Our event-rental customers keep asking for a robot that sweeps a camera round party guests, and I want one in the catalogue: a six-axis collaborative arm with a lit camera head, on a pedestal. Reckon on 100 sets a year. Parts and labour should stay under €9,500. We're a small machining and assembly shop with two fitters, and I can spend €20,000 on tooling for the whole set.

It carries 5 kg, camera head included, and reaches at least 800 mm from the shoulder to the last wrist joint. Every joint turns at 180°/s and swings at least 280°. The lens has to film level from 1.0 m up to 2.0 m above the floor, and a move should repeat within 0.1 mm so that clips can be cut together. Guests stand within reach, so it must notice a touch and stop, with nothing hanging out to snag. Drinks will get splashed on the arm. It's for indoor use, in rooms up to 35 °C.

Venues won't let us drill floors. It must stay standing through an emergency stop, or when someone shoves the stand with 250 N at 1.4 m. Keep the footprint within 1.1 m and the set under 230 kg for the tail lift. The arm comes off for transport and must weigh under 25 kg. Some customers have mounts already: four M8 on a 132 mm circle, plus two 8 mm pins on that circle, opposite each other and 10° round from two of the bolts. They also have their own tools, so the tool face is ISO 9409-1-50-4-M6. Power comes from our existing controller: 48 V on two circuits, each with a slow 15 A fuse, about 300 W on average, plus a data pair.

**Design reasoning**

The shoulder decides the arm's size, and the emergency stop decides the stand's, so I start with those two.

**What the shoulder has to hold**

I set the upper arm at 425 mm and the forearm at 395 mm. The last wrist joint is another 102 mm out, which gives 922 mm of reach. Stretched out level with only its own 0.7 kg head, I estimate 80 N m at the shoulder. The other 4.3 kg of payload at about 0.95 m adds 40 N m, so the load case is 120 N m.

A camera move that repeats within 0.1 mm rules out ordinary planetary gears: one arc-minute of backlash at 922 mm is already 0.27 mm. I take strain wave sets of 100:1. A motor at 3000 rpm then turns the joint at 30 rpm, which is the 180°/s asked for. The size 25 high-torque set is rated at 87 N m and permits a mean of 140. Its 70 × 25 frameless motor gives 1.75 N m, or 1.75 × 100 × 0.7 = 122 N m all day at 70 % efficiency, and the drive allows 150 N m at peak. The spring brake holds 2 × 100 = 200 N m.

The elbow sees about 55 N m, so the same unit serves there. The base carries no weight about its own axis and uses its torque to accelerate. At the first wrist joint, 49 N at 0.185 m makes 9 N m, and the wrist's own weight adds about 3. A size 17 set rated at 24 N m is enough for all three wrist joints. One size throughout would be simpler to buy, but the bought parts of a large unit weigh 0.9 kg more. Three of them at the wrist would add some 23 N m at the shoulder, which takes it past the motor's 122. So there are two sizes, three units of each.

The output bearings are crossed rollers. The large one bears 12 kN × 38 mm = 456 N m of tilting moment against about 125, the small one 6.6 kN × 28 mm = 185 against about 20.

**Own drive units in slim shells**

Complete hollow actuators would save design work. At a guess of €1,500 each, six of them eat nearly the whole cost target, and in this size they are 110 to 115 mm across. I buy slim gear sets, motors, brakes and encoders, and turn the parts between them. The large unit then fits a 99 mm bore in a 106 mm shell, the small one 78 in 85.

Each unit has two magnetic encoder rings, one on the motor and one on the output, read by one board. The output ring corrects what the gear winds up. Comparing both with the motor current shows a touch.

The housings are branched, hollow shapes. Milling them from solid wastes most of the block, and a single die-casting tool could use up the tooling budget. I have them sand-cast in A356: eight castings from six patterns. We bore the seats and faces and leave the outsides as cast under powder coat. The straight lengths are 6061 tube on spigots. Gear plates and output flanges of the large units are C45, because the joint torque passes through them and the M5 housing screws thread into the gear plate; those of the small units are 6061.

**Folding past itself**

If upper arm and forearm lay in one plane, then folded to 140° their inner sides would meet some 125 mm from the elbow axis, while the tubes start at 58 and 73 mm. So the upper arm runs 130 mm beside the base axis, and a swept elbow brings the forearm back to 3 mm on the other side of it. That leaves about 42 mm between the Ø100 and Ø82.5 tubes as they pass. The elbow swings 320°, all other joints 350° by themselves. Over this column the shoulder gets only about 320°, because the elbow casting meets the column when the upper arm hangs more than some 70° below level.

**Wires through the middle**

Outside cables snag guests, and slip rings in six joints cost too much. Each unit has a cable tube, 16 or 10 mm inside. A rubber clamp grips the wires on the case and a grommet grips them at the output, so only the length between them twists. It lies straight at mid-range and twists 175° at most. The two supply circuits stay separate: one feeds base and shoulder, the other runs past them to the elbow and wrist.

There is no fan. The drive boards give their heat through a gap pad to the end bell, the motor carrier and the shell. O-rings seal each seam and cap.

**Standing without anchors**

A shoulder brake that drops in with the arm upright is the worst stop. Its 200 N m comes with a sideways force at 1.35 m height. Taking the arm's centre of percussion at 0.75 m, the stand feels 200 × (1 + 1.35/0.75) = 560 N m.

An 800 mm plate, 25 thick, would bring the set to about 145 kg with its tipping line at 337 mm, so it rights itself with only 480 N m. Folding legs would be lighter still, and guests trip over them. I take a 1,000 mm steel plate, 25 thick. It weighs 154 kg and is the ballast. Eight levelling feet stand at 465 mm, the tipping line is at 465 × cos 22.5° = 430 mm, and 200.7 kg × 9.81 × 0.43 = 846 N m, less some 10 for the upper arm, which stands beside the column's axis. With a friction of 0.6, the rubber pads resist turning with about 550 N m, against the base brake's 200.

The column is Ø150 × 4 tube with laser-cut plates welded on. It puts the arm's mounting face at 1,197 mm and the shoulder at 1,349.

**The head**

Two light bars flank the camera in a printed PETG case. At 100 a year, printing needs no mould. A grille behind each light board lets its heat out. The foot is printed in PA12, with steel sleeves under its M6 screws so that the plastic doesn't creep away from their preload.

**Putting it together and taking it apart**

Each unit is built and run in on the bench. It is bolted to its neighbour first, with the driver passing through scallops in the unit's rims. Then shell and unit slide together, and screws from the cap end hold them. Snap-in acetal caps close the joint. A blade in a notch lifts one off and bares the board and plugs. Under the end bell lie the brake and the encoders.

The supply lead runs inside the column with 0.4 m spare. With its inlet nut and the four base bolts undone, and any button box unplugged from the base, the arm lifts off with its lead.

**Check against the brief**

- Payload 5 kg: met for moves, 120 N m against a peak of 150, while the load's centre stays within about 50 mm of the tool face. A long hold at full stretch isn't shown. A deeper load can be moved, but not held stretched out all day. The stretched shoulder asks 120 N m of a motor good for 122, both estimates, and only 30 N m of the peak is left for acceleration. With the head alone there are 70. The arm must be weighed and the motor's heat worked out; if they leave no margin, the shoulder needs a longer motor.
- Reach: met, 922 mm. Speed: met on the motors' rated speed, 180°/s, though not for sweeps with guests in reach. How slow those may get is still to be asked of the buyer.
- Swing: met, 320° at the elbow, about 320° at the shoulder over this column, still 280° past a button box on it, and 350° elsewhere. Software limits it; there are no hard stops, so a wrong zero setting could overtwist the wires. Each joint therefore needs a fixed stop just past its software limit.
- Lens height: met. With the tool pointing up, the lens is 250 mm above the wrist, which then works between 0.75 and 1.75 m, well inside the arm's 820 mm about the shoulder.
- Repeatability within 0.1 mm, stopping at a touch, and 300 W on average: to be tested. At 180°/s the stretched wrist moves at 2.9 m/s, which can injure a guest. With guests in reach, the controller therefore holds speed and force within the limits of ISO/TS 15066, also on a hand caught between the tubes, which slows the sweeps. The contact forces that set it must be measured before release.
- Nothing to snag: met on the arm and head. The supply lead enters low on the column's back. Guests would trip on it, so a rubber cable ramp is packed with the set and covers it on the plate and on the floor; only its bend from the inlet down to the plate, 0.1 m high and some 0.15 m out from the column, and its drop of 46 mm at the plate's edge stay free. A toe can still catch there, so the ramp must get a hood over the bend and a sloping piece over the edge. A button box plugged into the base adds a lead there, and guests would catch on both if they hung loose. The box therefore sticks with reclosable tape to a printed saddle on the column, 0.3 m below its socket, where the upper arm clears a box up to 90 mm high and deep over 280° of swing. Two printed clips hold its lead to the column.
- Splashes: missed at the head. The arm's joints are sealed, to be tested. The head is vented and the base is open below, so a drink thrown at the head can get in. The base's hollow holds only potted leads and the earth terminal, below a sealing grommet. Before release, the head needs a sealed case with an aluminium back instead of grilles; its temperature has to be worked out and tested, and the camera's radio link tried with the metal behind it.
- 35 °C: to be tested. With the grilles, I estimate the head's plastic at 24 K above the room beside the lights. The heat of motors and boards in the closed joints has yet to be worked out.
- Shove: met. 250 N × 1.4 m = 350 N m, plus 120 for the stretched arm, against 835.
- Emergency stop: 560 against 835 N m by estimate, to be tested.
- Footprint: met, 1,000 mm. Set: met, about 201 kg by estimate, nearly all of it stand; even 10 kg of cable ramp would bring it only to 211. Arm: met, about 22 kg, and still under 25 with head and lead.
- Tool face: met, as given. Mount: missed on customers' own mounts. Bolts and pins are met, but the base's cover and plug hang below its face. A customer's own mount therefore needs the four 21 mm posts, longer pins and bolts, and a clear hole of about 50 mm in the middle. Mounts in use may lack that hole, so an adapter with the given bolts and pins must be drawn before release, with room for plug and lead; its height has to be worked out. Supply: two circuits and a data pair, as given; whether the slow fuses ride out the drives' peaks is to be tested. Base and shoulder can take 30 A through one 15 A fuse; its curve must show for how long, and the controller may have to limit the two together.
- €9,500 a set and €20,000 of tooling: not costed. Two shared unit sizes, sand castings, stock tube and printed head parts serve it. Quotes must settle the parts and the tooling, and a timed first build the labour and whether two fitters manage 100 sets a year.

The model doesn't have the changes named above yet: it still shows the vented head with its grilles, and it lacks the joints' stops, the cable ramp and the mount adapter.

design.py (build123d, millimetres) builds the pieces and their assembly, and ends with product, the parts list, where each made piece names the folder of its shop programs. Its other words: bodies: what moves as one, the first standing still; joins: how the copies of a body hold; joints: a tree, each at 0 in the pose drawn; couples: gears, screws, belts and cables; cables: drawn only; order: each copy with the way it comes from, and how far; show: about six seconds of the product at work; yearly: how many are made in a year; spec: the ratings, loads, sizes and flows of such a product; drives: what moves each axis; tools: tool points with their payload. Part 1 of 3:

FILE: design.py
"""Six-axis collaborative arm with a lit camera head, on a pedestal."""
import math
from functools import cache
from types import SimpleNamespace

from build123d import *


# ---------------------------------------------------------------- axes
SHOULDER_HEIGHT, UPPER_ARM, FOREARM = 152, 425, 395
WRIST_OFFSET, WRIST_LENGTH, WRIST_BRANCH, TOOL_LENGTH = 102, 102, 54, 104
POSE_BASE, POSE_SHOULDER, POSE_ELBOW, POSE_WRIST = -35, 10, 28.5, -24.5
RATIO = 100

# ---------------------------------------------------------------- stand
FOOT_D, FOOT_H, FOOT_PAD, FOOT_STUD, FOOT_NUT, FOOT_PCD, FOOT_ANGLES = 50, 16, 3, 35, 5, 930, range(0, 360, 45)
PLATE_D, PLATE_T, CABLE_WAY = 1000, 25, 50  # centred under the column
COLUMN_D, COLUMN_WALL, COLUMN_L = 150, 4, 1080
INLET_Z, INLET_ANGLE, INLET_HOLE, SUPPLY_LEAD = 90, 90, 40, 12  # the supply's inlet, low on the column's back; both ends of the lead pass its hole
INLET_THREAD, INLET_THREAD_L, INLET_FLANGE, INLET_BACK = 25, 9, 28, 38  # the lead's rear-mounted M23 socket, with a hexagon flange
COIL_R, COIL_TURNS, COIL_RISE = 45, 3, 200  # the lead's spare length lies in a loose coil
SADDLE_W, SADDLE_H, SADDLE_T, SADDLE_EDGE, SADDLE_WEB, SADDLE_PITCH, INLET_NUT, INLET_NUT_T = 50, 80, 12, 15, 3.6, 56, 30, 3.5  # in whole layers of the print
BOX_Z, BOX_TAPE = 850, (40, 40, 3)  # the button box's saddle, 0.3 m below its socket
CLIPS_Z, CLIP_L, CLIP_W, CLIP_T, CLIP_SIDE, CLIP_LEAD = (950, 1040), 14, 22, 8, 10, 5  # its lead runs beside the clips' screws
COLUMN_FLANGE_D, COLUMN_PCD, COLUMN_ANGLES, COLUMN_PLATE_T, COLUMN_WASHER = 220, 190, range(0, 360, 60), 12, 2  # foot flange
COLLAR_D, COLLAR_H = 152, 26
POST_D, POST_H, BASE_WASHER = 13, 21, 1.6
PLATE_LOW = FOOT_H + FOOT_NUT
PLATE_TOP = PLATE_LOW + PLATE_T
COLUMN_TOP = PLATE_TOP + COLUMN_PLATE_T + COLUMN_L
MOUNT_Z = COLUMN_TOP + COLUMN_PLATE_T + COLLAR_H + POST_H

# ---------------------------------------------------------------- base
BASE_D, BASE_H, BASE_RIM, BASE_NECK, BASE_WALL = 149, 92, 22, 82, 6
BASE_PCD, BASE_ANGLES = 132, (0, 90, 180, 270)  # four M8
BASE_PIN, BASE_PIN_L, BASE_PIN_ANGLES = 8, 40, (10, 190)
COLLAR_PIN_DEPTH = 12  # the pins are pressed into the collar; the base's H7 holes are as deep as wide
POCKET_FLOOR, POCKET_R, POCKET_HALF_ANGLE, POCKET_DRAFT, POCKET_FILLET, SPOT_D, SPOT_DEPTH = 28, 9, 48, 2, 2, 17, 1.6
NOTCH_ANGLE, NOTCH_W, NOTCH_H = 135, 16, 21
RIM_SOCKET_ANGLE, RIM_SOCKET_Z, RIM_THREAD, RIM_PITCH, RIM_SPOT, RIM_SINK = 158, 11, 8, 1, 12, 2  # M8 round connector with pins
SUPPLY_THREAD, SUPPLY_PITCH, EARTH_R, TERMINAL_T, TERMINAL_L = 20, 1.5, 34, 1.6, 14  # M23 round connector and M4 earth terminal
M23, M23_FLANGE, M23_NOSE, M23_THREAD, M23_PLUG = 23, 4, 18, 10, 55  # the connector's coupling, and the length of its plug
COVER_D, COVER_T, COVER_PCD, COVER_THREAD, HUB_D, HUB_H, HUB_FLOOR = 118, 2.5, 111, 7, 104, 19, 7

# ---------------------------------------------------------------- drive units; z runs from the seam toward the cap
# Kinds of socket: height and pitch of the contacts, and how far they lie behind the mouth
XT30, MR30, MICRO_FIT, PICO_LOCK, GH, SH = (2.6, 5, 7), (2.6, 3.5, 7), (2.2, 3, 7), (1.1, 2, 3), (2.1, 1.25, 3), (1.6, 1, 3)


def port(kind, angle, mouth, side=0):
    """A side-entry socket on a round board, whose mouth lies along a ray and to its left."""
    return SimpleNamespace(kind=kind, z=kind[0], pitch=kind[1], depth=kind[2], angle=angle, mouth=mouth, side=side)


# fmt: off
LARGE = SimpleNamespace(
    name="Large", od=106, bore=99, seat_bore=80, seat_t=6, window=74, shell_m=5, shell_hole=5.8,  # shell and its inner flange, whose holes are ISO 273 coarse
    screws=12, m=4, pcd=90, thread=9, pilot=80, tack=3, output_screw=30, shell_screw=20, unit_screw=12,  # bolt circle of the joint
    flange_t=6, web_d=72, web_z=3, hub_z=16.5, nose_seal=34, nose_seal_w=4, tube_d=21, tube_bore=16, tube_bearing=27,  # output flange and cable tube
    pitch_d=63.5, spline_d=82, spline_pcd=74, spline_bore=7.5, spline_screw=20, register=66, cam_d=45.2, cam_w=9,  # size 25 gear
    roller=4, race_d=76, race_z=13, race_step=17,  # output bearing
    hat_z=8.5, outer_z=23.5, spline_z=25, plate_z=37, carrier_z=44, seat_z=50, scallop=8,
    shaft_bore=23, journal=30, bearing_od=42, seal_od=37, washer_id=35, washer_t=0.5, nut_af=32,
    stator_d=70, stack=25, rim=2, gap_d=51, rotor_bore=40, stack_z=51, carrier_d=78,
    brake_d=70, brake_t=14, brake_pcd=62, motor_ring=48, output_ring=38, reader_d=53, reader_pcd=40, board_d=78, board_hole=18,
    reader_bore=28, steady_z=-1.5,  # the tube's bearing reaches into the reader, so that its lock ring stays 1.3 under the motor socket's pins
    outer=port(XT30, 0, 26.5), outer_bus=port(GH, 0, 32, 12), inner=port(XT30, 140, 18), inner_bus=port(GH, 40, 21), wrist=port(MICRO_FIT, 95, 16),
    motor=port(MR30, 240, 24.4, -4), sensor=port(SH, 240, 32, 7), brake=port(SH, 200, 32), encoder=port(SH, 326, 32),
    bridge_row=16.7, bridge_pitch=12, pad_l=38, pad_w=7,  # power stage and its gap pad
    annulus=44, lead=2.2, lead_r=37.4, lead_slot=20, notch=33, grommet_d=17.4, clamp_d=14, wave=3.5)  # cable ways
SMALL = SimpleNamespace(
    name="Small", od=85, bore=78, seat_bore=60, seat_t=5, window=54, shell_m=4, shell_hole=4.8,  # shell and its inner flange, whose holes are ISO 273 coarse
    screws=8, m=3, pcd=69, thread=6.5, pilot=60, tack=2.5, output_screw=25, shell_screw=16, unit_screw=10,  # bolt circle of the joint
    flange_t=5.5, web_d=52, web_z=0, hub_z=13, nose_seal=22, nose_seal_w=3, tube_d=13, tube_bore=10, tube_bearing=18,  # output flange and cable tube
    pitch_d=43.2, spline_d=62, spline_pcd=54, spline_bore=6.2, spline_screw=18, register=46, cam_d=30.3, cam_w=6.5,  # size 17 gear
    roller=3, race_d=56, race_z=11.5, race_step=14.5,  # output bearing
    hat_z=7.5, outer_z=19.5, spline_z=21, plate_z=31, carrier_z=37.5, seat_z=41.5, scallop=6.6,
    shaft_bore=14, journal=20, bearing_od=32, seal_od=26, washer_id=26.4, washer_t=0.4, nut_af=22,
    stator_d=50, stack=14, rim=1.6, gap_d=35, rotor_bore=26, stack_z=45, carrier_d=57,
    brake_d=52, brake_t=13, brake_pcd=45, motor_ring=34, output_ring=24, reader_d=36, reader_pcd=27, board_d=58, board_hole=13,
    reader_bore=16.5, steady_z=0.3,  # the tube's bearing lies above the reader
    outer=port(MICRO_FIT, 0, 19.5), outer_bus=port(GH, 0, 22.5, 9.3), inner=port(MICRO_FIT, 95, 14.5), inner_bus=port(GH, 155, 12),
    motor=port(PICO_LOCK, 240, 22.5, -1), sensor=port(PICO_LOCK, 240, 22.5, 4), brake=port(SH, 128, 23.3), encoder=port(SH, 326, 23.3),
    bridge_row=19, bridge_pitch=8.2, pad_l=26, pad_w=5,  # power stage and its gap pad
    annulus=34.5, lead=1.4, lead_r=27.8, lead_slot=14, notch=24.5, grommet_d=11, clamp_d=7.8, wave=2)  # cable ways
# fmt: on
SEAM, LEAD_IN, MOUTH_L, MOUTH_ANGLE = 0.5, 0.5, 1.5, 20  # the shells' mouths lead the O-rings in
SLIP, WIDE_SLIP, PUSH, PRESS, GLUE = 0.04, 0.06, 0.12, 0.02, 0.05  # fits are on the diameter; the wide one on pilots and shells
JOURNAL_FIT, SEAT_FIT, GEAR_FIT = 0.012, 0.01, 0.02  # m5 on the ground journals, H6 in the bearings' seats, H6 on g5 where the gear is centred
PILOT_H, RECESS_H, GEAR_PILOT, SPLINE_THREAD, BEARING_W, SEAL_W, LIP, WASHER_H, CARRIER_LIP, WINDING = 2.5, 3, 1.5, 6, 7, 4, 1, 1.6, 1.5, 4
CORD, GROOVE_W, GROOVE_DEPTH, SEAM_GROOVE, SEAM_GAP = 1.5, 2, 1.25, 1.34, 0.25  # O-rings, squeezed by a sixth in the caps and a tenth where they turn
BOARD_T, HOLDER_T, SPACER_D, SPACER_L, BOARD_SCREW_DEPTH, GAP_PAD = 1.6, 2, 5, 3, 6, 2.5
RING_TOP, RING_T, TRACK_W, READ_GAP, CHIP_T = 4, 2, 4, 0.5, 1  # both magnet rings are set by shoulders, and screw off
DISH_T, DISH_RIM, HUB_PILOT, SPANNER_D, SPANNER_DEPTH = 1, 1.2, 2, 2, 2.5  # the motor ring's hub, with holes for a pin spanner
LOCK_WALL, LOCK_T, LOCK_PITCH = 1.75, 2, 0.5  # the lock ring on the cable tube's end
BELL_PILOT, BELL_SEAT, TUBE_BEARING_W, TUBE_COLLAR = 5, 5, 4, 1.5
DOWEL_D, DOWEL_L, DOWEL_HOLE = 3, 8, 5
BRAKE_ANGLES, STANDOFF_ANGLES, READER_ANGLES = (45, 165, 285), (60, 180, 300), (0, 180)
PEG_D, PEG_BACK, SIGNAL_SLOT, NOTCH_R = 3, 4.6, 8, 3  # pegs of Micro-Fit sockets, behind their mouths; ways for a unit's own leads
# Pairs of fine-stranded wire: diameter over the FEP, and colours
WIRES = {"near": (2.3, "red", "black"),  # 1.5 mm2, to base and shoulder
         "far": (2.3, "orange", "blue"),  # 1.5 mm2, past them to the elbow
         "wrist": (1.7, "red", "black"),  # 0.75 mm2
         "bus": (1.1, "yellow", "green")}  # 0.2 mm2
# Where each pair lies in a joint's clamp and grommet: radius, angle and half its spread
TRUNK_LOOM = SimpleNamespace(name="Large", j=LARGE, pairs={"near": (2.6, 140, 35), "far": (2.6, 290, -35), "bus": (2.9, 35, 17)})
ELBOW_LOOM = SimpleNamespace(name="Elbow", j=LARGE, pairs={"wrist": (1.7, 140, 45), "bus": (1.9, 0, 27)})
WRIST_LOOM = SimpleNamespace(name="Small", j=SMALL, pairs={"wrist": (1.6, 65, 45), "bus": (1.9, 205, 27)})
GROMMET_L, CLAMP_L, CLAMP_Z, SLEEVE_WALL, SLEEVE_GAP = 8, 6, -11, 1, 0.5  # the clamp lies in the cable holder's sleeve, below the board's face
FAR_SIDE, FAR_HEIGHT, RAMP = -10, 4, 7  # the far pair's lane across a board; the wires' rise over a shell's inner flange
NECK_LANE = 2.4  # each pair's lane beside the middle of the tool neck
FLAT_DEPTH, FLAT_PLAY, WAVE_HUB, BRAKE_HUB = 0.45, 0.14, 2, 7  # the flats only clock the hubs, which are centred on the round and clamped
SHAFT_PITCH, SHAFT_NUT_T, RUN_OUT = 0.75, 4, 2.2  # fine threads on both ends of the motor shaft
for j in (LARGE, SMALL):
    half = 180 / j.screws
    j.output_angles = [2 * half * k for k in range(j.screws)]  # screws to the neighbour, reached through the scallops
    j.land_angles = [a + half for a in j.output_angles]  # between the scallops
    j.tack_angles, j.dowel_angle = (half, 180 + half), 90 + half
    j.unit_angles = (90 + half, 270 + half)  # hold the unit together; their heads clock it in the shell
    j.shell_angles = [a for a in j.land_angles if a not in j.unit_angles]
    j.held_by = (j.shell_angles, j.shell_m), (j.unit_angles, j.m)
    j.flange_d = j.bore - 2 * SEAM_GAP
    j.brim_d, j.spline_pilot, j.bell_bore = j.flange_d - 2, j.register + 2, j.brake_d + 0.2
    j.spline_seat = j.carrier_z - j.m - 0.5
    j.seal_z = j.plate_z - GEAR_PILOT
    j.washer_z = j.seal_z + SEAL_W + LIP
    j.bearing_z, j.plate_back = j.washer_z + WASHER_H, j.carrier_z + 2
    j.lip_z = j.stack_z + j.stack + WINDING + 1
    j.rear_z = j.lip_z + CARRIER_LIP
    j.brake_z = j.rear_z + BEARING_W
    j.brake_top = j.brake_z + j.brake_t
    j.ring_top = j.brake_top + RING_TOP
    j.reader_z = j.ring_top + READ_GAP + CHIP_T
    j.ceiling = j.reader_z + BOARD_T
    j.tube_bearing_z, j.bell_top = j.ceiling + j.steady_z, j.ceiling + TUBE_BEARING_W
    j.board_z = j.bell_top + SPACER_L
    j.cam_end, j.nose_seal_z, j.grommet_z = j.seal_z - 1, j.hub_z - j.nose_seal_w, j.web_z - 1
    j.wave_z, j.rear_step, j.encoder_hub_z = j.cam_end - j.cam_w - WAVE_HUB, j.brake_z - 0.5, j.brake_z + BRAKE_HUB
    j.shaft_z, j.nose_end, j.shaft_end = j.nose_seal_z + 0.5, j.wave_z - SHAFT_NUT_T - 1, j.ring_top - RING_T - 0.5
    j.step, j.shaft_thread, j.nose, j.tube_journal = j.journal - 2, j.journal - 3, j.journal - 4, j.tube_d - 1
    j.step_start, j.step_end, j.rotor_end = j.wave_z + RUN_OUT, j.encoder_hub_z + HUB_PILOT, j.stack_z + j.stack + 1
    j.shaft_threads, j.hub_thread_z = [(j.nose_end, j.step_start - 1.2), (j.shaft_end, j.step_end + 1.2)], j.step_end + RUN_OUT
    j.lock_z = j.tube_bearing_z + TUBE_BEARING_W
    j.tube_thread = (j.lock_z + LOCK_T, j.lock_z - 1)
    j.notches = [(j.motor.angle, j.lead_slot), (j.brake.angle, SIGNAL_SLOT), (j.encoder.angle, SIGNAL_SLOT)]

# ---------------------------------------------------------------- shells and tubes
CAP_H, CAP_BEVEL, CAP_TOP, CAP_SKIRT, BEAD_Z, BEAD_W, BARB = 7, 2, 2.5, 16.5, 13.5, 2.5, 0.4
FINGER_T, FINGER_ROOT, FINGER_GAP, PRY_D, PRY_H, CAP_SEAL_Z = 1.2, 5.1, 16, 6, 1, 3  # the skirt's spring fingers, a notch for a blade and the O-ring
MARK_D, MARK_L, MARK_DEPTH = 2, 3, 0.6  # zero marks, on both sides of each joint's seam
STOCK, CORE_R = 1.5, 2.5  # on machined faces of castings; in their cored corners
SPIGOT_L, SPIGOT_WALL, RADIAL_Z, SCREW_SINK = 16, 6, 5.5, 0.3
TWELVE, EIGHT = range(15, 375, 30), range(0, 360, 45)
UPPER_TUBE = SimpleNamespace(d=100, wall=5, socket=92, near=TWELVE, far=TWELVE)
FORE_TUBE = SimpleNamespace(d=82.5, wall=4, socket=76, near=EIGHT, far=TWELVE)
# length: to the cap; branch: height of the side branch; out: its face; tube: what it carries; clock: of the unit in it;
# turn: of its bolt circle; deeper: the tap's run-out, where threads open into the barrel; mark: the next axis's zero
SHOULDER = SimpleNamespace(j=LARGE, length=122, branch=SHOULDER_HEIGHT - BASE_H, out=56, blend=6, tube=None, clock=0, turn=90 + POSE_SHOULDER, deeper=2.5, mark=90)
ARM = SimpleNamespace(j=LARGE, length=129, branch=74, out=58, blend=5, tube=UPPER_TUBE, clock=0)
FORE = SimpleNamespace(j=SMALL, length=112, branch=57, out=47, blend=4, tube=FORE_TUBE, clock=-POSE_WRIST)
WRIST = SimpleNamespace(j=SMALL, length=109, branch=WRIST_BRANCH, out=WRIST_LENGTH - WRIST_BRANCH, blend=6, tube=None, clock=0, turn=0, deeper=0, mark=180)
ELBOW_DROP = SHOULDER.out + FORE.branch + WRIST.out - WRIST_OFFSET
ELBOW_OUT, ELBOW_WALL, ELBOW_RING, ELBOW_FULL, ELBOW_TURN = 73, 5, 14, 2.1, 180 - POSE_ELBOW
UPPER_TUBE.length = UPPER_ARM - 2 * ARM.out
FORE_TUBE.length = FOREARM - ELBOW_OUT - FORE.out

# ---------------------------------------------------------------- tool end; z runs from the last seam to the tool face
TOOL_D, TOOL_FACE = 82, TOOL_LENGTH - WRIST.branch
LIGHT_Z, LIGHT_H, LIGHT_BORE, LIGHT_HOLE_D, LIGHT_HOLE_Z, LIGHT_ANGLES = 19, 4, 78, 3.5, 20.7, range(30, 390, 60)
TOOL_SEAT, TOOL_ROOM, TOOL_CEILING, TOOL_WAY, NECK_ROOM = 17.5, 62, 37, 20, 46
TOOL_PCD, TOOL_ANGLES, TOOL_DOWEL_ANGLE, TOOL_SCREW_SEAT, TOOL_SCREW_BORE, TOOL_SCREW_DEPTH = 71, (20, 110, 200, 290), 65, 39.5, 7.6, 9.5
TOOL_BOARD_D, TOOL_BOARD_PCD, TOOL_SHELF = 60, 53, TOOL_SEAT - SPACER_L
TOOL_SUPPLY, TOOL_BUS, HEAD_LEAD, TOOL_LEAD = port(MICRO_FIT, 120, 13), port(GH, 300, 12), (18, 240), (18.5, -12)  # the two leads' upright sockets: radius, angle
HEAD_TAIL, HEAD_PLUG_D, HEAD_PLUG_L = 5, 10, 28  # M8 round connector in the middle of the tool face
TOOL_SOCKET_Z, TOOL_SOCKET_SINK, TOOL_THREAD, TOOL_PITCH, TOOL_TAIL, TOOL_SPOT = 31, 3, 10, 0.75, 12, 14  # M8 round socket, front mount
ISO_PCD, ISO_ANGLES, ISO_PIN, ISO_PIN_ANGLE, ISO_RECESS, ISO_DEPTH = 50, (45, 135, 225, 315), 6, 180, 31.5, 6.5  # ISO 9409-1-50-4-M6
ISO_REGISTER, ISO_REGISTER_H = 63, 6  # its h8 register, under the skirt of the head's foot
TOOL_SHOULDER, HEAD_PLUG_Z = TOOL_FACE - ISO_REGISTER_H, -ISO_DEPTH - 0.2  # the head's socket ends below the recess's floor, clear of a tool's spigot
HEAD_SOCKET_Z = HEAD_PLUG_Z - TOOL_SOCKET_SINK

# ---------------------------------------------------------------- head; z from the tool face, the lens looks along -y
HEAD_W, HEAD_LOW, HEAD_TOP, HEAD_R, HEAD_EDGE = 196, -28, 184, 32, 2
HEAD_HALF, HEAD_SPLIT, HEAD_WALL = 15, -9, 3  # depth and parting, in whole layers of the print
ARCH_W, ARCH_TOP, ARCH_R = 92, 21, 10
BAR_X, BAR_Z, BAR_W, BAR_L = 70, 99, 34, 154
LENS_X, LENS_Z, LENS_D, LENS_THROAT, LENS_LAND = -27, 146, 46, 37, 1.2  # the throat leaves a 45 degree overhang
HEAD_SCREWS = [(s * x, z) for x, z in ((46, 178.5), (92.5, 143), (92.5, 56), (84, -15), (44, BAR_Z)) for s in (-1, 1)]
HEAD_SCREW_HOLE = 3.3  # ISO 273 coarse for M2.5, and what a printed hole shrinks
FOOT_SLEEVE, SLEEVE_FLANGE, SLEEVE_FLANGE_T = 9, 12.5, 1.5  # steel sleeves take the screws' preload, and their flanges hold the foot down
HEAD_FOOT_H, HEAD_FOOT_T, SKIRT_GAP, TONGUE_W, TONGUE_T, TONGUE_TOP, TONGUE_WAY = 14, 9, 0.3, 50, 18, 59, 11
TONGUE_SCREWS = [(x, z) for x in (-19, 19) for z in (32, 52)]
LIGHT_BOARD_W, LIGHT_BOARD_L, LIGHT_BOARD_Y, LIGHT_BOARD_PITCH, LIGHT_PLUG_X = 24, 138, 6, 130, 10.5
VENT_W, GRILLE_L, GRILLE_PITCH, GRILLE_SLOTS = 3, 26, 6, 20  # a grille behind each light board lets its heat out
CAMERA_W, CAMERA_T, CAMERA_PITCH, CAMERA_THREAD = 42, 18, 28, 7

# ---------------------------------------------------------------- threads and screws; those in metal are set with medium thread locker, which also seals them
PITCH = {2: 0.4, 2.5: 0.45, 3: 0.5, 4: 0.7, 5: 0.8, 6: 1, 8: 1.25, 10: 1.5}
CLEARANCE = {2: 2.4, 2.5: 2.9, 3: 3.4, 4: 4.5, 5: 5.5, 6: 6.6, 8: 9, 10: 11}
CAP_HEAD = {2.5: (4.5, 2), 3: (5.5, 2.5), 4: (7, 3), 5: (8.5, 4), 6: (10, 5), 8: (13, 6), 10: (16, 8)}  # ISO 4762: head, key
SUNK_HEAD = {2: (4.48, 1.3), 2.5: (5.6, 1.5), 3: (6.72, 2), 4: (8.96, 2.5)}  # ISO 10642: head, key
UP, DOWN = (Align.CENTER, Align.CENTER, Align.MIN), (Align.CENTER, Align.CENTER, Align.MAX)


def polar(r, angle):
    return r * math.cos(math.radians(angle)), r * math.sin(math.radians(angle))


def circle_of(pcd, angles, z=0):
    return [Pos(*polar(pcd / 2, a), z) for a in angles]


def radial(r, angle, z):
    """A place at radius r whose z points outward."""
    return Rot(0, 0, angle) * Pos(r, 0, z) * Rot(0, 90, 0)


def corners(profile):
    """(radius, z) of a turned profile, whose rows are (diameter, z) or (diameter, z, chamfer)."""
    points, out = [(row[0] / 2, row[1]) for row in profile], []
    for k, (here, row) in enumerate(zip(points, profile)):
        if len(row) == 2:
            out.append(here)
            continue
        for other in (points[k - 1], points[(k + 1) % len(points)]):
            part = row[2] / math.dist(here, other)
            out.append(tuple(a + (b - a) * part for a, b in zip(here, other)))
    return out


def section(profile):
    """The sketch of a turned profile, to revolve about z."""
    with BuildSketch(Plane.XZ) as sketch:
        with BuildLine():
            Polyline(*corners(profile), close=True)
        make_face()
    return sketch.sketch


def ring(inner, outer, low, high):
    return [(inner, low), (outer, low), (outer, high), (inner, high)]


def holes(places, d, depth):
    """Holes that go down each place's z."""
    with Locations(*places):
        Cylinder(d / 2, depth, align=DOWN, mode=Mode.SUBTRACT)


def tapped(places, m, depth):
    """Blind threads, drilled two pitches deeper."""
    holes(places, m, depth)
    holes(places, m - PITCH[m], depth + 2 * PITCH[m])


def reamed(places, d, depth):
    """Blind holes for pins, drilled a little deeper."""
    holes(places, d, depth)
    holes(places, round(d) - 0.2, depth + 0.6)


def sunk(places, m, depth, d=None):
    """Holes for countersunk screws."""
    head = SUNK_HEAD[m][0]
    holes(places, d or CLEARANCE[m], depth)
    with Locations(*places):
        Cone(m / 2, head / 2, (head - m) / 2, align=DOWN, mode=Mode.SUBTRACT)


def bolt_face(j, face, deeper=0):
    """The face that a drive unit's output is bolted to: recess for its pilot, threads and dowel hole."""
    with Locations(face):
        Cylinder(j.pilot / 2, RECESS_H, align=DOWN, mode=Mode.SUBTRACT)
        Cone(j.pilot / 2, j.pilot / 2 + LEAD_IN, LEAD_IN, align=DOWN, mode=Mode.SUBTRACT)
    tapped([face * p for p in circle_of(j.pcd, j.output_angles)], j.m, j.thread + deeper)
    reamed([face * p for p in circle_of(j.pcd, [j.dowel_angle])], DOWEL_D + PRESS, DOWEL_HOLE)


def spigot(tube, face, angles):
    """The stub that an arm tube slips over, with its radial threads."""
    d = tube.socket - PUSH
    with Locations(face):
        Cylinder(d / 2, SPIGOT_L - 1, align=UP)
    with Locations(face * Pos(0, 0, SPIGOT_L - 1)):
        Cone(d / 2, d / 2 - 1, 1, align=UP)
    holes([face * radial(d / 2, a, RADIAL_Z) for a in angles], 3, SPIGOT_WALL + 1)


def zero_marks(d, face, angles=(0, 180)):
    """Places of the round grooves that run down from a seam's face."""
    return [face * p for p in circle_of(d + MARK_D - 2 * MARK_DEPTH, angles)]


# ================================================================ stand
def make_floor_plate():
    with BuildPart() as plate:
        revolve(section(ring(CABLE_WAY, PLATE_D, 0, PLATE_T)))
        holes(circle_of(FOOT_PCD, FOOT_ANGLES, PLATE_T) + circle_of(COLUMN_PCD, COLUMN_ANGLES, PLATE_T), 10, PLATE_T)
    return plate.part


def make_column_flange():
    with BuildPart() as flange:
        revolve(section(ring(CABLE_WAY, COLUMN_FLANGE_D, 0, COLUMN_PLATE_T)))
        holes(circle_of(COLUMN_PCD, COLUMN_ANGLES, COLUMN_PLATE_T), CLEARANCE[10], COLUMN_PLATE_T)
    return flange.part


INLET = radial(COLUMN_D / 2, INLET_ANGLE, INLET_Z)
BOX_PLACE, *LEAD_CLIPS = [radial(COLUMN_D / 2, RIM_SOCKET_ANGLE - POSE_BASE, z) for z in (BOX_Z, *CLIPS_Z)]  # under the button box's socket
SADDLE_SCREWS = circle_of(SADDLE_PITCH, (0, 180))


def make_column():
    with BuildPart() as tube:
        revolve(section(ring(COLUMN_D - 2 * COLUMN_WALL, COLUMN_D, 0, COLUMN_L)))
        holes([INLET], INLET_HOLE, 2 * COLUMN_WALL)
        holes([place * p for place in (INLET, BOX_PLACE) for p in SADDLE_SCREWS] + LEAD_CLIPS, 4, 2 * COLUMN_WALL)
    return tube.part


def against_column(t):
    """Hollows a piece's underside, t below its face, to fit the column."""
    with Locations((0, 0, -t - COLUMN_D / 2)):
        Cylinder(COLUMN_D / 2 + 0.1, SADDLE_H, rotation=(0, 90, 0), mode=Mode.SUBTRACT)


def column_saddle():
    """A block with two screws that fits the column; z = 0 is its face."""
    with BuildPart() as block:
        with BuildSketch():
            RectangleRounded(SADDLE_H, SADDLE_W, 8)
        extrude(amount=-SADDLE_EDGE)
        chamfer(block.faces().sort_by(Axis.Z)[-1].edges(), 1.5)
        against_column(SADDLE_T)
        sunk(SADDLE_SCREWS, 4, SADDLE_EDGE)
    return block.part


def make_inlet_saddle():
    """Goes over the lead's socket, whose flange it keeps from turning, and covers the hole in the column; z = 0 is its face."""
    with BuildPart() as saddle:
        add(column_saddle())
        holes([Pos(0, 0, 0)], INLET_THREAD + 0.4, SADDLE_T)
        hexagon(INLET_FLANGE + 0.4, -SADDLE_WEB, -SADDLE_T, Mode.SUBTRACT)
    return saddle.part


def make_box_saddle():
    """The button box sticks to its face."""
    return column_saddle()


def make_box_tape():
    with BuildPart() as tape:
        Box(*BOX_TAPE, align=UP)
    return tape.part


def make_lead_clip():
    """The button box's lead snaps into it; z = 0 is its face."""
    with BuildPart() as clip:
        with BuildSketch():
            with Locations((0, CLIP_SIDE / 2 - 0.5)):
                RectangleRounded(CLIP_L, CLIP_W, 2)
        extrude(amount=-CLIP_T - 1)
        against_column(CLIP_T)
        with Locations((0, CLIP_SIDE, -3)):
            Cylinder(CLIP_LEAD / 2, CLIP_L + 2, rotation=(0, 90, 0), mode=Mode.SUBTRACT)
            Box(CLIP_L + 2, CLIP_LEAD - 1, 4, align=UP, mode=Mode.SUBTRACT)
        sunk([Pos(0, 0, 0)], 4, CLIP_T + 1)
    return clip.part


def make_column_top():
    with BuildPart() as top:
        revolve(section(ring(CABLE_WAY, COLLAR_D, 0, COLUMN_PLATE_T)))
        holes(circle_of(BASE_PCD, BASE_ANGLES, COLUMN_PLATE_T), 8, COLUMN_PLATE_T)
    return top.part


COLLAR_PROFILE = [(CABLE_WAY, 0, LEAD_IN), (COLLAR_D, 0, 1), (COLLAR_D, COLLAR_H, LEAD_IN), (CABLE_WAY, COLLAR_H, LEAD_IN)]
POST_PROFILE = [(8.4, 0), (POST_D, 0, 0.3), (POST_D, POST_H, 0.3), (8.4, POST_H)]
COVER_PROFILE = [(SUPPLY_THREAD, -HUB_H), (HUB_D, -HUB_H, 2), (HUB_D, -COVER_T), (COVER_D, -COVER_T), (COVER_D, 0, LEAD_IN),
                 (HUB_D - 6, 0, LEAD_IN), (HUB_D - 6, HUB_FLOOR - HUB_H), (SUPPLY_THREAD, HUB_FLOOR - HUB_H)]
EARTH = Pos(0, -EARTH_R, HUB_FLOOR - HUB_H) * Rot(0, 0, 90)  # its seat is left bare of anodising


def make_collar():
    with BuildPart() as collar:
        revolve(section(COLLAR_PROFILE))
        holes(circle_of(BASE_PCD, BASE_ANGLES, COLLAR_H), CLEARANCE[8], COLLAR_H)
        reamed(circle_of(BASE_PCD, BASE_PIN_ANGLES, COLLAR_H), BASE_PIN - PRESS, COLLAR_PIN_DEPTH)
    return collar.part


def make_spacer_post():
    with BuildPart() as post:
        revolve(section(POST_PROFILE))
    return post.part


def make_base_cover():
    with BuildPart() as cover:
        revolve(section(COVER_PROFILE))
        holes(circle_of(COVER_PCD, BASE_ANGLES), CLEARANCE[3], COVER_T)
        holes([EARTH], 4, HUB_FLOOR)
    return cover.part


# ================================================================ base
def pocket_sketch(r, z):
    """Four V shapes with a round root of radius r about each base bolt."""
    x, y = polar(r, 90 + POCKET_HALF_ANGLE)
    dx, dy = polar(36, POCKET_HALF_ANGLE)
    with BuildSketch(Plane.XY.offset(z)) as one:
        with BuildLine():
            ThreePointArc((x, y), (-r, 0), (x, -y))
            Polyline((x, -y), (x + dx, -y - dy), (x + dx, y + dy), (x, y))
        make_face()
    return [Rot(0, 0, a) * Pos(BASE_PCD / 2, 0) * one.face().moved(Pos(0, 0, z - one.face().center().Z)) for a in BASE_ANGLES]


def base_room(low=0):
    """The hollow of the base, which leaves a boss round each bolt pocket."""
    inner, ceiling = BASE_D - 2 * BASE_WALL, BASE_H - ELBOW_RING
    with BuildPart() as room:
        revolve(section([(0, low), (inner - low * 0.08, low), (inner - 1.6, BASE_RIM - 2), (LARGE.od - 10, ceiling - 2), (LARGE.od - 14, ceiling),
                         (LARGE.window, ceiling), (LARGE.window - 1, BASE_H + STOCK), (0, BASE_H + STOCK)]))
        extrude(pocket_sketch(POCKET_R + 7, -STOCK - 1), amount=BASE_H, dir=(0, 0, 1), taper=-POCKET_DRAFT, mode=Mode.SUBTRACT)
        fillet([e for e in room.edges().filter_by(GeomType.BSPLINE) if (e @ 0.5).Z > 5], CORE_R)
    return room.part


def base_skin(stock=0):
    """The flared outside, with a degree of draft on its upright bands."""
    with BuildPart() as pockets:
        extrude(pocket_sketch(POCKET_R, POCKET_FLOOR), amount=BASE_H - POCKET_FLOOR, dir=(0, 0, 1), taper=-POCKET_DRAFT)
        fillet(pockets.edges().group_by(Axis.Z)[0], POCKET_FILLET)
    with BuildPart() as skin:
        with BuildSketch(Plane.XZ) as half:
            with BuildLine():
                Polyline((0, -stock), (BASE_D / 2, -stock), (BASE_D / 2 - 0.45, BASE_RIM), (LARGE.od / 2 + 0.2, BASE_NECK),
                         (LARGE.od / 2 - 0.03, BASE_H + stock), (0, BASE_H + stock), close=True)
            make_face()
            fillet([v for v in half.vertices() if BASE_RIM - 1 < v.Y < BASE_NECK + 1], 25)
        revolve()
        add(pockets.part, mode=Mode.SUBTRACT)
    return skin.part


BASE_FACE = Pos(0, 0, BASE_H) * Rot(0, 0, POSE_BASE)
RIM_SOCKET = radial(BASE_D / 2, RIM_SOCKET_ANGLE, RIM_SOCKET_Z)
BASE_MARKS = zero_marks(LARGE.od, Pos(0, 0, BASE_H), [180])


def make_base():
    with BuildPart() as base:
        add(base_skin())
        add(base_room(), mode=Mode.SUBTRACT)
        bolt_face(LARGE, BASE_FACE)
        holes(circle_of(BASE_PCD, BASE_ANGLES, POCKET_FLOOR + POCKET_FILLET), SPOT_D, POCKET_FILLET + SPOT_DEPTH)
        reamed([p * Rot(180, 0, 0) for p in circle_of(BASE_PCD, BASE_PIN_ANGLES)], BASE_PIN, BASE_PIN)
        holes(circle_of(BASE_PCD, BASE_ANGLES, POCKET_FLOOR), CLEARANCE[8], POCKET_FLOOR)
        tapped([p * Rot(180, 0, 0) for p in circle_of(COVER_PCD, BASE_ANGLES)], 3, COVER_THREAD)
        with BuildSketch(Plane(radial(BASE_D / 2 + 1, NOTCH_ANGLE, 0))):  # cable notch
            SlotOverall(2 * NOTCH_H, NOTCH_W)
        extrude(amount=-BASE_WALL - 4, mode=Mode.SUBTRACT)
        holes([RIM_SOCKET], RIM_SPOT, RIM_SINK)
        holes([RIM_SOCKET], RIM_THREAD, BASE_WALL + 2)
        holes(BASE_MARKS, MARK_D, MARK_L)
    return base.part


# ================================================================ shells
SHELL_END = Pos(0, 0, SEAM) * Rot(180, 0, 0)


def branch_face(h):
    return radial(h.out, 0, h.branch)


def branch_marks(h):
    return zero_marks(h.j.od - 0.6, branch_face(h), [h.mark])


def branch_bore(h):
    return h.tube.socket - 2 * SPIGOT_WALL if h.tube else h.j.window


def shell_skin(h, stock=0):
    """Barrel and side branch, blended into one another."""
    with BuildPart() as skin:
        with Locations((0, 0, SEAM - stock)):
            Cylinder(h.j.od / 2, h.length - SEAM + 2 * stock, align=UP, rotation=(0, 0, 180))
        with BuildSketch(Plane.YZ):
            with Locations((0, h.branch)):
                Circle(h.tube.d / 2 if h.tube else h.j.od / 2 - 0.3)
        extrude(amount=h.out + 20)
        fillet([e for e in skin.edges() if e.geom_type not in (GeomType.LINE, GeomType.CIRCLE)], h.blend)
        split(bisect_by=Plane.YZ.offset(h.out + stock), keep=Keep.BOTTOM)
    return skin.part


def branch_room(h, past=1):
    """The cored way from the branch into the barrel; the inner flange bridges it."""
    with BuildPart() as room:
        with BuildSketch(Plane.YZ):
            with Locations((0, h.branch)):
                Circle(branch_bore(h) / 2)
        extrude(amount=h.out + SPIGOT_L * bool(h.tube) + past)
        with Locations((0, 0, h.j.seat_z - STOCK)):
            Cylinder(h.j.od / 2 - 0.5, h.j.seat_t + 2 * STOCK, align=UP, rotation=(0, 0, 180), mode=Mode.SUBTRACT)
    return room.part


def shell(h):
    j, top = h.j, h.j.seat_z + h.j.seat_t
    groove, mouth = h.length - BEAD_Z, j.bore + 2 * MOUTH_L * math.tan(math.radians(MOUTH_ANGLE))
    with BuildPart() as part:
        add(shell_skin(h))
        if h.tube:
            spigot(h.tube, branch_face(h), TWELVE)
        else:
            bolt_face(j, branch_face(h) * Rot(0, 0, h.turn), h.deeper)
            holes(branch_marks(h), MARK_D, MARK_L)
        add(branch_room(h), mode=Mode.SUBTRACT)
        bores = [(0, SEAM), (mouth, SEAM), (j.bore, SEAM + MOUTH_L), (j.bore, j.seat_z), (j.seat_bore, j.seat_z), (j.seat_bore, top), (j.bore, top),
                 (j.bore, groove - BEAD_W), (j.bore + 1, groove - BEAD_W), (j.bore + 1, groove), (j.bore, groove),
                 (j.bore, h.length - MOUTH_L), (mouth, h.length), (0, h.length)]
        revolve(section(bores).rotate(Axis.Z, 180), mode=Mode.SUBTRACT)
        holes(circle_of(j.pcd, [a + h.clock for a in j.shell_angles], top), j.shell_hole, j.seat_t)
        holes(circle_of(j.pcd, [a + h.clock for a in j.unit_angles], top), CAP_HEAD[j.m][0] + 0.5, j.seat_t)
        holes(zero_marks(j.od, SHELL_END), MARK_D, MARK_L)
    return part.part


def make_shoulder_housing():
    return shell(SHOULDER)


def make_arm_housing():
    return shell(ARM)


def make_forearm_housing():
    return shell(FORE)


def make_wrist_housing():
    return shell(WRIST)


ELBOW_END, ELBOW_MARKS = radial(ELBOW_OUT, 0, -ELBOW_DROP), zero_marks(LARGE.od, Pos(0, 0, 0), [0])


def elbow_sections(wall=0):
    """Circles between the inside and the outside of the bend."""
    faces = []
    for step in range(7):
        c, s = (abs(v) ** (2 / ELBOW_FULL) if abs(v) > 1e-9 else 0 for v in polar(1, 15 * step))
        inner, outer = (Vector(ELBOW_OUT - (ELBOW_OUT - side * LARGE.od / 2) * c, 0, -(ELBOW_DROP - side * FORE_TUBE.d / 2) * s) for side in (1, -1))
        across = (inner - outer).normalized()
        plane = Plane((inner + outer) / 2, x_dir=across, z_dir=across.cross(Vector(0, 1, 0)))
        faces.append(Face(Wire.make_circle((inner - outer).length / 2 - wall, plane)))
    return faces


def elbow_skin():
    with BuildPart() as skin:
        loft(elbow_sections())
    return skin.part


def elbow_room(past=1):
    """The cored hollow, which leaves a bolt ring at one end and the spigot's wall at the other."""
    with BuildPart() as room:
        loft(elbow_sections(ELBOW_WALL))
        split(bisect_by=Plane.XY.offset(-ELBOW_RING), keep=Keep.BOTTOM)
        split(bisect_by=Plane.YZ.offset(ELBOW_OUT - ELBOW_WALL), keep=Keep.BOTTOM)
        fillet(room.faces().filter_by(GeomType.PLANE).edges(), CORE_R)
        with Locations((0, 0, past)):
            Cylinder(LARGE.window / 2, ELBOW_RING + 1 + past, align=DOWN)
        with Locations(ELBOW_END * Pos(0, 0, SPIGOT_L + past)):
            Cylinder(FORE_TUBE.socket / 2 - SPIGOT_WALL, SPIGOT_L + ELBOW_WALL + 1 + past, align=DOWN)
    return room.part


def make_elbow():
    with BuildPart() as elbow:
        add(elbow_skin())
        spigot(FORE_TUBE, ELBOW_END, FORE_TUBE.near)
        add(elbow_room(), mode=Mode.SUBTRACT)
        bolt_face(LARGE, Rot(0, 0, ELBOW_TURN))
        holes(ELBOW_MARKS, MARK_D, MARK_L)
    return elbow.part


def tube_profile(t):
    depth, bore = SPIGOT_L + 1, t.d - 2 * t.wall
    return [(t.socket, 0, LEAD_IN), (t.d, 0, LEAD_IN), (t.d, t.length, LEAD_IN), (t.socket, t.length, LEAD_IN),
            (t.socket, t.length - depth), (bore, t.length - depth), (bore, depth), (t.socket, depth)]


def tube_screws(t):
    """Places of the radial screw heads, just under the tube's skin."""
    return [radial(t.d / 2 - SCREW_SINK, a, z) for angles, z in ((t.near, RADIAL_Z), (t.far, t.length - RADIAL_Z)) for a in angles]


def arm_tube(t):
    with BuildPart() as tube:
        revolve(section(tube_profile(t)).rotate(Axis.Z, 7.5))
        holes(tube_screws(t), CLEARANCE[3], t.wall)
        with Locations(*[p * Pos(0, 0, 0.5) for p in tube_screws(t)]):
            Cone(1.5, SUNK_HEAD[3][0] / 2 + 0.5, SUNK_HEAD[3][0] / 2 - 1, align=DOWN, mode=Mode.SUBTRACT)
    return tube.part


def make_upper_arm_tube():
    return arm_tube(UPPER_TUBE)


def make_forearm_tube():
    return arm_tube(FORE_TUBE)


def cap_profile(j):
    """z = 0 is the shell's end; the bead's long flank leads it in; its 45 degree back holds some 10 N a finger, and lets go when the cap is prised."""
    skirt, bead, collar, fingers = j.bore - 0.2, j.bore + 2 * BARB, j.bore - 5.6, j.bore - 0.2 - 2 * FINGER_T
    return [(0, CAP_H), (0, CAP_H - CAP_TOP), (collar, CAP_H - CAP_TOP), (collar, 1 - FINGER_ROOT), (fingers, -FINGER_ROOT), (fingers, -CAP_SKIRT),
            (j.bore - 0.8, -CAP_SKIRT), (bead, -BEAD_Z - 1.2), (bead, -BEAD_Z - BARB), (skirt, -BEAD_Z + 0.1), (skirt, 0), (j.od, 0), (j.od, CAP_H, CAP_BEVEL)]


def cap_groove(j):
    """Diameter and ends of the O-ring's groove."""
    return j.bore - 2 * GROOVE_DEPTH, -CAP_SEAL_Z - GROOVE_W / 2, -CAP_SEAL_Z + GROOVE_W / 2


def pry_notch(j):
    return Pos(j.bore / 2 + 1 + PRY_D / 2, 0, PRY_H)


def cap(j):
    root, low, high = cap_groove(j)
    with BuildPart() as part:
        revolve(section(cap_profile(j)))
        revolve(section(ring(root, j.od, low, high)), mode=Mode.SUBTRACT)
        with Locations((0, 0, -FINGER_ROOT)), PolarLocations(j.bore / 2, j.screws):
            Box(8, FINGER_GAP, CAP_SKIRT, align=DOWN, mode=Mode.SUBTRACT)
        holes([pry_notch(j)], PRY_D, PRY_H)
    return part.part


def make_large_cap():
    return cap(LARGE)


def make_small_cap():
    return cap(SMALL)


# ================================================================ drive units: made pieces
def output_profile(j):
    """The hub holds the cable tube, and the seal that runs on the motor shaft's nose."""
    seat, pilot, hub, collar = j.tube_d + 1, j.pilot - WIDE_SLIP, j.nose_seal + 4, j.web_z + TUBE_COLLAR
    return [(j.web_d, -PILOT_H, 0.3), (pilot, -PILOT_H, LEAD_IN), (pilot, 0), (j.flange_d, 0, 0.3), (j.flange_d, j.flange_t, LEAD_IN),
            (j.spline_d - GEAR_FIT, j.flange_t), (j.spline_d - GEAR_FIT, j.flange_t + 1, 0.3), (hub, j.flange_t + 1), (hub, j.hub_z, LEAD_IN),
            (j.nose_seal, j.hub_z, LEAD_IN), (j.nose_seal, j.nose_seal_z), (seat, j.nose_seal_z), (seat, collar, 0.3), (seat + 2.5, collar), (seat + 2.5, j.web_z), (j.web_d, j.web_z)]


def output_groove(j):
    """Diameter and ends of the seam seal's groove."""
    middle = j.flange_t / 2 + 0.5
    return j.bore - 2 * SEAM_GROOVE, middle - GROOVE_W / 2, middle + GROOVE_W / 2


def output_flange(j):
    root, low, high = output_groove(j)
    with BuildPart() as flange:
        revolve(section(output_profile(j)))
        revolve(section(ring(root, j.bore, low, high)), mode=Mode.SUBTRACT)
        holes(circle_of(j.pcd, j.output_angles, j.flange_t), CLEARANCE[j.m], j.flange_t)
        sunk([p * Rot(180, 0, 0) for p in circle_of(j.pcd, j.tack_angles)], j.tack, j.flange_t)
        holes(circle_of(j.pcd, [j.dowel_angle], j.flange_t), DOWEL_D - PRESS, j.flange_t)
    return flange.part


def cable_tube_profile(j):
    """A lock ring on its far end clamps the tube's bearing and the output encoder's ring against the step."""
    seat, collar, journal, step, end = j.tube_d + 1 - GLUE, j.web_z + TUBE_COLLAR, j.tube_journal - GEAR_FIT, j.ring_top - RING_T, j.lock_z + LOCK_T
    return [(j.tube_bore, j.web_z, LEAD_IN), (j.tube_d + 3, j.web_z), (j.tube_d + 3, collar), (seat, collar), (seat, j.nose_seal_z - 1), (j.tube_d, j.nose_seal_z),
            (j.tube_d, step), (journal, step), (journal, end, 0.3), (j.tube_bore, end, 0.3)]


def cable_tube(j):
    with BuildPart() as tube:
        revolve(section(cable_tube_profile(j)))
    return tube.part


def scallops(j, low, high):
    with BuildSketch(Plane.XY.offset(low)) as notches:
        with PolarLocations(j.pcd / 2 + 5, j.screws):
            SlotCenterToCenter(10, j.scallop)
    extrude(notches.sketch, amount=high - low, mode=Mode.SUBTRACT)


def plate_profile(j):
    """The seal lies flush behind the wave generator, and the front bearing in a boss inside the windings' end turns."""
    boss, end, seat, lip = j.bearing_od + 4, j.bearing_z + BEARING_W, j.bearing_od + SEAT_FIT, j.washer_z - LIP
    return [(j.seal_od, j.seal_z, LEAD_IN), (j.register - GEAR_FIT, j.seal_z, 0.3), (j.register - GEAR_FIT, j.plate_z),
            (j.bore - WIDE_SLIP, j.plate_z, LEAD_IN), (j.bore - WIDE_SLIP, j.carrier_z, LEAD_IN), (j.stator_d, j.carrier_z), (j.stator_d, j.plate_back, LEAD_IN),
            (boss, j.plate_back), (boss, end, 0.3), (seat, end, LEAD_IN), (seat, j.washer_z), (j.journal + 3, j.washer_z), (j.journal + 3, lip), (j.seal_od, lip)]


def gear_plate(j):
    with BuildPart() as plate:
        revolve(section(plate_profile(j)))
        scallops(j, j.plate_z, j.carrier_z)
        for angles, m in j.held_by:
            holes(circle_of(j.pcd, angles, j.carrier_z), m, j.carrier_z - j.plate_z)
        holes(circle_of(j.spline_pcd, j.land_angles, j.plate_back), CLEARANCE[j.m], j.plate_back - j.plate_z)
        holes(circle_of(j.spline_pcd, j.land_angles, j.plate_back), j.spline_bore, j.plate_back - j.spline_seat)
    return plate.part


def carrier_profile(j):
    """The rear bearing lies between the lip and the brake, and takes the gear's thrust both ways."""
    bore, shoulder, seat, pilot = j.stator_d + GLUE, j.stack_z + j.stack, j.bearing_od + SEAT_FIT, j.bell_bore - GEAR_FIT
    return [(bore, j.carrier_z, LEAD_IN), (j.bore - 1, j.carrier_z, 0.3), (j.bore - 1, j.seat_z, LEAD_IN), (j.carrier_d, j.seat_z),
            (j.carrier_d, j.brake_z - BELL_PILOT, 0.3), (pilot, j.brake_z - BELL_PILOT), (pilot, j.brake_z, LEAD_IN), (seat, j.brake_z, LEAD_IN), (seat, j.rear_z), (j.bearing_od - 4, j.rear_z),
            (j.bearing_od - 4, j.lip_z, 0.3), (j.stator_d - j.rim, j.lip_z), (j.stator_d - j.rim, shoulder), (bore, shoulder)]


def lead_slot(j):
    """Inner end and floor of the slot that lets the motor leads out."""
    return j.gap_d / 2 + 2, j.stack_z + j.stack + 1


def notches(slots, inner, low, high):
    """Slots, each with its angle and width, that run out through the rim from an inner end."""
    with BuildSketch(Plane.XY.offset(low)) as cuts:
        for angle, width in slots:
            with PolarLocations(inner + 15, 1, angle):
                RectangleRounded(30, width, NOTCH_R)
    extrude(cuts.sketch, amount=high - low, mode=Mode.SUBTRACT)


def motor_carrier(j):
    with BuildPart() as carrier:
        revolve(section(carrier_profile(j)))
        scallops(j, j.carrier_z, j.seat_z)
        for angles, m in j.held_by:
            holes(circle_of(j.pcd, angles, j.seat_z), CLEARANCE[m], j.seat_z - j.carrier_z)
        holes(circle_of(j.brake_pcd, BRAKE_ANGLES, j.brake_z), 3, j.brake_z - j.lip_z)
        notches(j.notches[:1], *lead_slot(j), j.brake_z)
    return carrier.part

def shaft_profile(j, stock=0):
    """A nut clamps the wave generator against the front journal; the encoder's hub clamps brake hub and rear bearing against the rear shoulder."""
    journal, step, shoulder, rotor, collar = j.journal + JOURNAL_FIT + stock, j.step - GEAR_FIT, j.journal + 3, j.rotor_bore - 0.03, j.rotor_bore + 3
    front, seat = j.bearing_z + BEARING_W, j.stack_z - 1
    return [(j.shaft_bore, j.shaft_z), (j.nose + stock, j.shaft_z, LEAD_IN), (j.nose + stock, j.nose_end), (j.shaft_thread, j.nose_end + LEAD_IN), (j.shaft_thread, j.step_start - LEAD_IN),
            (step, j.step_start), (step, j.cam_end), (journal, j.cam_end, 0.3), (journal, front), (shoulder, front), (shoulder, seat), (rotor, seat, LEAD_IN),
            (rotor, j.rotor_end), (collar, j.rotor_end), (collar, j.rotor_end + 2), (shoulder, j.rotor_end + 2), (shoulder, j.rear_z), (journal, j.rear_z),
            (journal, j.rear_step, 0.3), (step, j.rear_step), (step, j.step_end), (j.shaft_thread, j.step_end + LEAD_IN), (j.shaft_thread, j.shaft_end, LEAD_IN), (j.shaft_bore, j.shaft_end, 0.3)]


def motor_shaft(j):
    with BuildPart() as shaft:
        revolve(section(shaft_profile(j)).rotate(Axis.Z, 90))
        for low, high in ((j.step_start - LEAD_IN, j.cam_end), (j.rear_step, j.step_end + LEAD_IN)):  # flats that clock wave generator and brake hub
            with Locations((0, 0, low)), PolarLocations(j.step / 2 - FLAT_DEPTH + 0.3, 2):
                Box(0.6, j.step / 2, high - low, align=UP, mode=Mode.SUBTRACT)
    return shaft.part


def shaft_nut(j):
    # Drawn up to 12 and 4 N m, it holds the cam by friction with over 4 and 1.5 N m, where the motors give 2.2 and 0.42 at most
    with BuildPart() as nut:
        hexagon(j.nut_af, 0, SHAFT_NUT_T)
        holes([Pos(0, 0, SHAFT_NUT_T)], j.shaft_thread, SHAFT_NUT_T)
    return nut.part


def encoder_hub_profile(j):
    """The shaft's rear nut, centred on its step. The magnet ring lies in the dish, whose steel floor screens both rings from the brake's coil."""
    body, dish, seat, floor = j.journal + 6, j.motor_ring + 1.8, j.motor_ring + GLUE, j.shaft_end
    return [(j.step, j.encoder_hub_z, 0.3), (body, j.encoder_hub_z, LEAD_IN), (body, floor - DISH_T), (dish, floor - DISH_T), (dish, floor + DISH_RIM),
            (seat, floor + DISH_RIM, 0.3), (seat, floor), (j.shaft_thread, floor), (j.shaft_thread, j.hub_thread_z), (j.step, j.hub_thread_z)]


def spanner_holes(j):
    return circle_of(j.journal + 1.5, (0, 180), j.shaft_end)


def encoder_hub(j):
    with BuildPart() as hub:
        revolve(section(encoder_hub_profile(j)))
        holes(spanner_holes(j), SPANNER_D, SPANNER_DEPTH)
    return hub.part


def bell_profile(j):
    """The skirt is centred on the carrier and takes the board's heat to it; the shoulder clamps the brake; the reader hangs from the ceiling."""
    skirt, room, seat = j.brake_z - BELL_PILOT + 0.3, j.reader_d + 1, j.tube_bearing + SEAT_FIT
    return [(j.bell_bore, skirt, LEAD_IN), (j.board_d, skirt, 0.3), (j.board_d, j.bell_top, LEAD_IN), (seat, j.bell_top, 0.3), (seat, j.ceiling),
            (room, j.ceiling), (room, j.brake_top, 0.3), (j.bell_bore, j.brake_top)]


def end_bell(j):
    skirt = j.brake_z - BELL_PILOT
    with BuildPart() as bell:
        revolve(section(bell_profile(j)))
        notches(j.notches, j.notch, skirt, j.bell_top)
        notches(j.notches[2:], j.reader_d / 2 - SIGNAL_SLOT, skirt, j.ceiling)  # the reader's cable
        holes(circle_of(j.brake_pcd, BRAKE_ANGLES, j.bell_top), CLEARANCE[3], j.bell_top - j.brake_top)
        holes(circle_of(j.brake_pcd, BRAKE_ANGLES, j.bell_top), CAP_HEAD[3][0] + 0.5, j.bell_top - j.brake_top - BELL_SEAT)
        tapped(circle_of(j.brake_pcd, STANDOFF_ANGLES, j.bell_top), 2.5, BOARD_SCREW_DEPTH)
        holes(circle_of(j.reader_pcd, READER_ANGLES, j.bell_top), 2, TUBE_BEARING_W)
    return bell.part


def peg(socket, sign):
    """The peg of a Micro-Fit socket that faces outward (1) or inward (-1)."""
    return Pos(*polar(socket.mouth - sign * PEG_BACK, socket.angle), BOARD_T)


def drive_board(j):
    with BuildPart() as board:
        revolve(section(ring(j.board_hole, j.board_d, 0, BOARD_T)))
        notches(j.notches, j.notch, 0, BOARD_T)
        holes(circle_of(j.brake_pcd, STANDOFF_ANGLES, BOARD_T), 2.7, BOARD_T)
        holes([peg(j.wrist, -1)] if j is LARGE else [peg(j.outer, 1), peg(j.inner, -1)], PEG_D, BOARD_T)
    return board.part


def cable_holder(j):
    """A spider under the board's screws. Its sleeve lines the board's hole, reaches into the turning tube without touching it, and squeezes the wire clamp."""
    bore, collar, sleeve, low = j.board_hole - 2.2, j.board_hole - 0.2, j.tube_bore - 2 * SLEEVE_GAP, CLAMP_Z - 1
    seat = sleeve - 2 * SLEEVE_WALL
    with BuildPart() as holder:
        revolve(section([(seat - 1, low), (sleeve, low, LEAD_IN), (sleeve, -BOARD_T), (collar, -BOARD_T, 0.3), (collar, 0.4), (bore, 0.4),
                         (seat, -BOARD_T), (seat, CLAMP_Z), (seat - 1, CLAMP_Z)]))
        with BuildSketch():
            with PolarLocations(j.brake_pcd / 4, 3, STANDOFF_ANGLES[0]):
                Rectangle(j.brake_pcd / 2, 3)
            with PolarLocations(j.brake_pcd / 2, 3, STANDOFF_ANGLES[0]):
                Circle(3)
                Circle(CLEARANCE[2.5] / 2, mode=Mode.SUBTRACT)
            Circle(bore / 2 + 0.1, mode=Mode.SUBTRACT)
        extrude(amount=HOLDER_T)
    return holder.part


def make_large_output_flange():
    return output_flange(LARGE)


def make_small_output_flange():
    return output_flange(SMALL)


def make_large_cable_tube():
    return cable_tube(LARGE)


def make_small_cable_tube():
    return cable_tube(SMALL)


def make_large_gear_plate():
    return gear_plate(LARGE)


def make_small_gear_plate():
    return gear_plate(SMALL)


def make_large_motor_carrier():
    return motor_carrier(LARGE)


def make_small_motor_carrier():
    return motor_carrier(SMALL)


def make_large_motor_shaft():
    return motor_shaft(LARGE)


def make_small_motor_shaft():
    return motor_shaft(SMALL)


def make_large_shaft_nut():
    return shaft_nut(LARGE)


def make_small_shaft_nut():
    return shaft_nut(SMALL)


def make_large_encoder_hub():
    return encoder_hub(LARGE)


def make_small_encoder_hub():
    return encoder_hub(SMALL)


def make_large_end_bell():
    return end_bell(LARGE)


def make_small_end_bell():
    return end_bell(SMALL)


def make_large_drive_board():
    return drive_board(LARGE)


def make_small_drive_board():
    return drive_board(SMALL)


def make_large_cable_holder():
    return cable_holder(LARGE)


def make_small_cable_holder():
    return cable_holder(SMALL)


# ================================================================ drive units: bought parts
def turned(profile):
    with BuildPart() as part:
        revolve(section(profile))
    return part.part


def raceway(j, gap):
    """The line on which the two rings meet, from the front; the rollers are drawn as a rib of the outer ring, and run ahead of the inner ring's threads"""
    d, v = j.race_d + gap, j.roller / math.sqrt(2)
    return [(d, j.race_z - v), (d - 2 * v, j.race_z), (d, j.race_z + v), (d, j.race_step - gap), (j.spline_d + gap, j.race_step - gap)]


def make_output_bearing_outer(j):
    """Its rim centres the flexspline's brim."""
    rim = j.hat_z - GEAR_PILOT
    with BuildPart() as part:
        revolve(section([(j.spline_d + 0.1, j.outer_z), *raceway(j, 0.1)[::-1], (j.race_d + 0.1, j.hat_z + 1), (j.spline_d, j.hat_z + 1), (j.spline_d, j.hat_z),
                         (j.brim_d + SEAT_FIT, j.hat_z), (j.brim_d + SEAT_FIT, rim, 0.3), (j.flange_d, rim), (j.flange_d, j.outer_z, LEAD_IN)]))
        holes(circle_of(j.pcd, j.output_angles, j.outer_z), CLEARANCE[j.m], j.outer_z)
        holes([p * Rot(180, 0, 0) for p in circle_of(j.pcd, j.tack_angles, j.hat_z)], j.tack, 7)
    return part.part


def make_output_bearing_inner(j):
    """Its recess centres the circular spline."""
    recess, floor = j.spline_pilot + SEAT_FIT, j.spline_z - GEAR_PILOT - 0.2
    with BuildPart() as part:
        revolve(section([(j.register, j.hat_z + 1), (j.race_d, j.hat_z + 1), *raceway(j, 0), (j.spline_d, j.spline_z), (recess, j.spline_z, 0.3), (recess, floor), (j.register, floor)]))
        holes(circle_of(j.spline_pcd, j.land_angles, j.spline_z), j.m, SPLINE_THREAD)
    return part.part
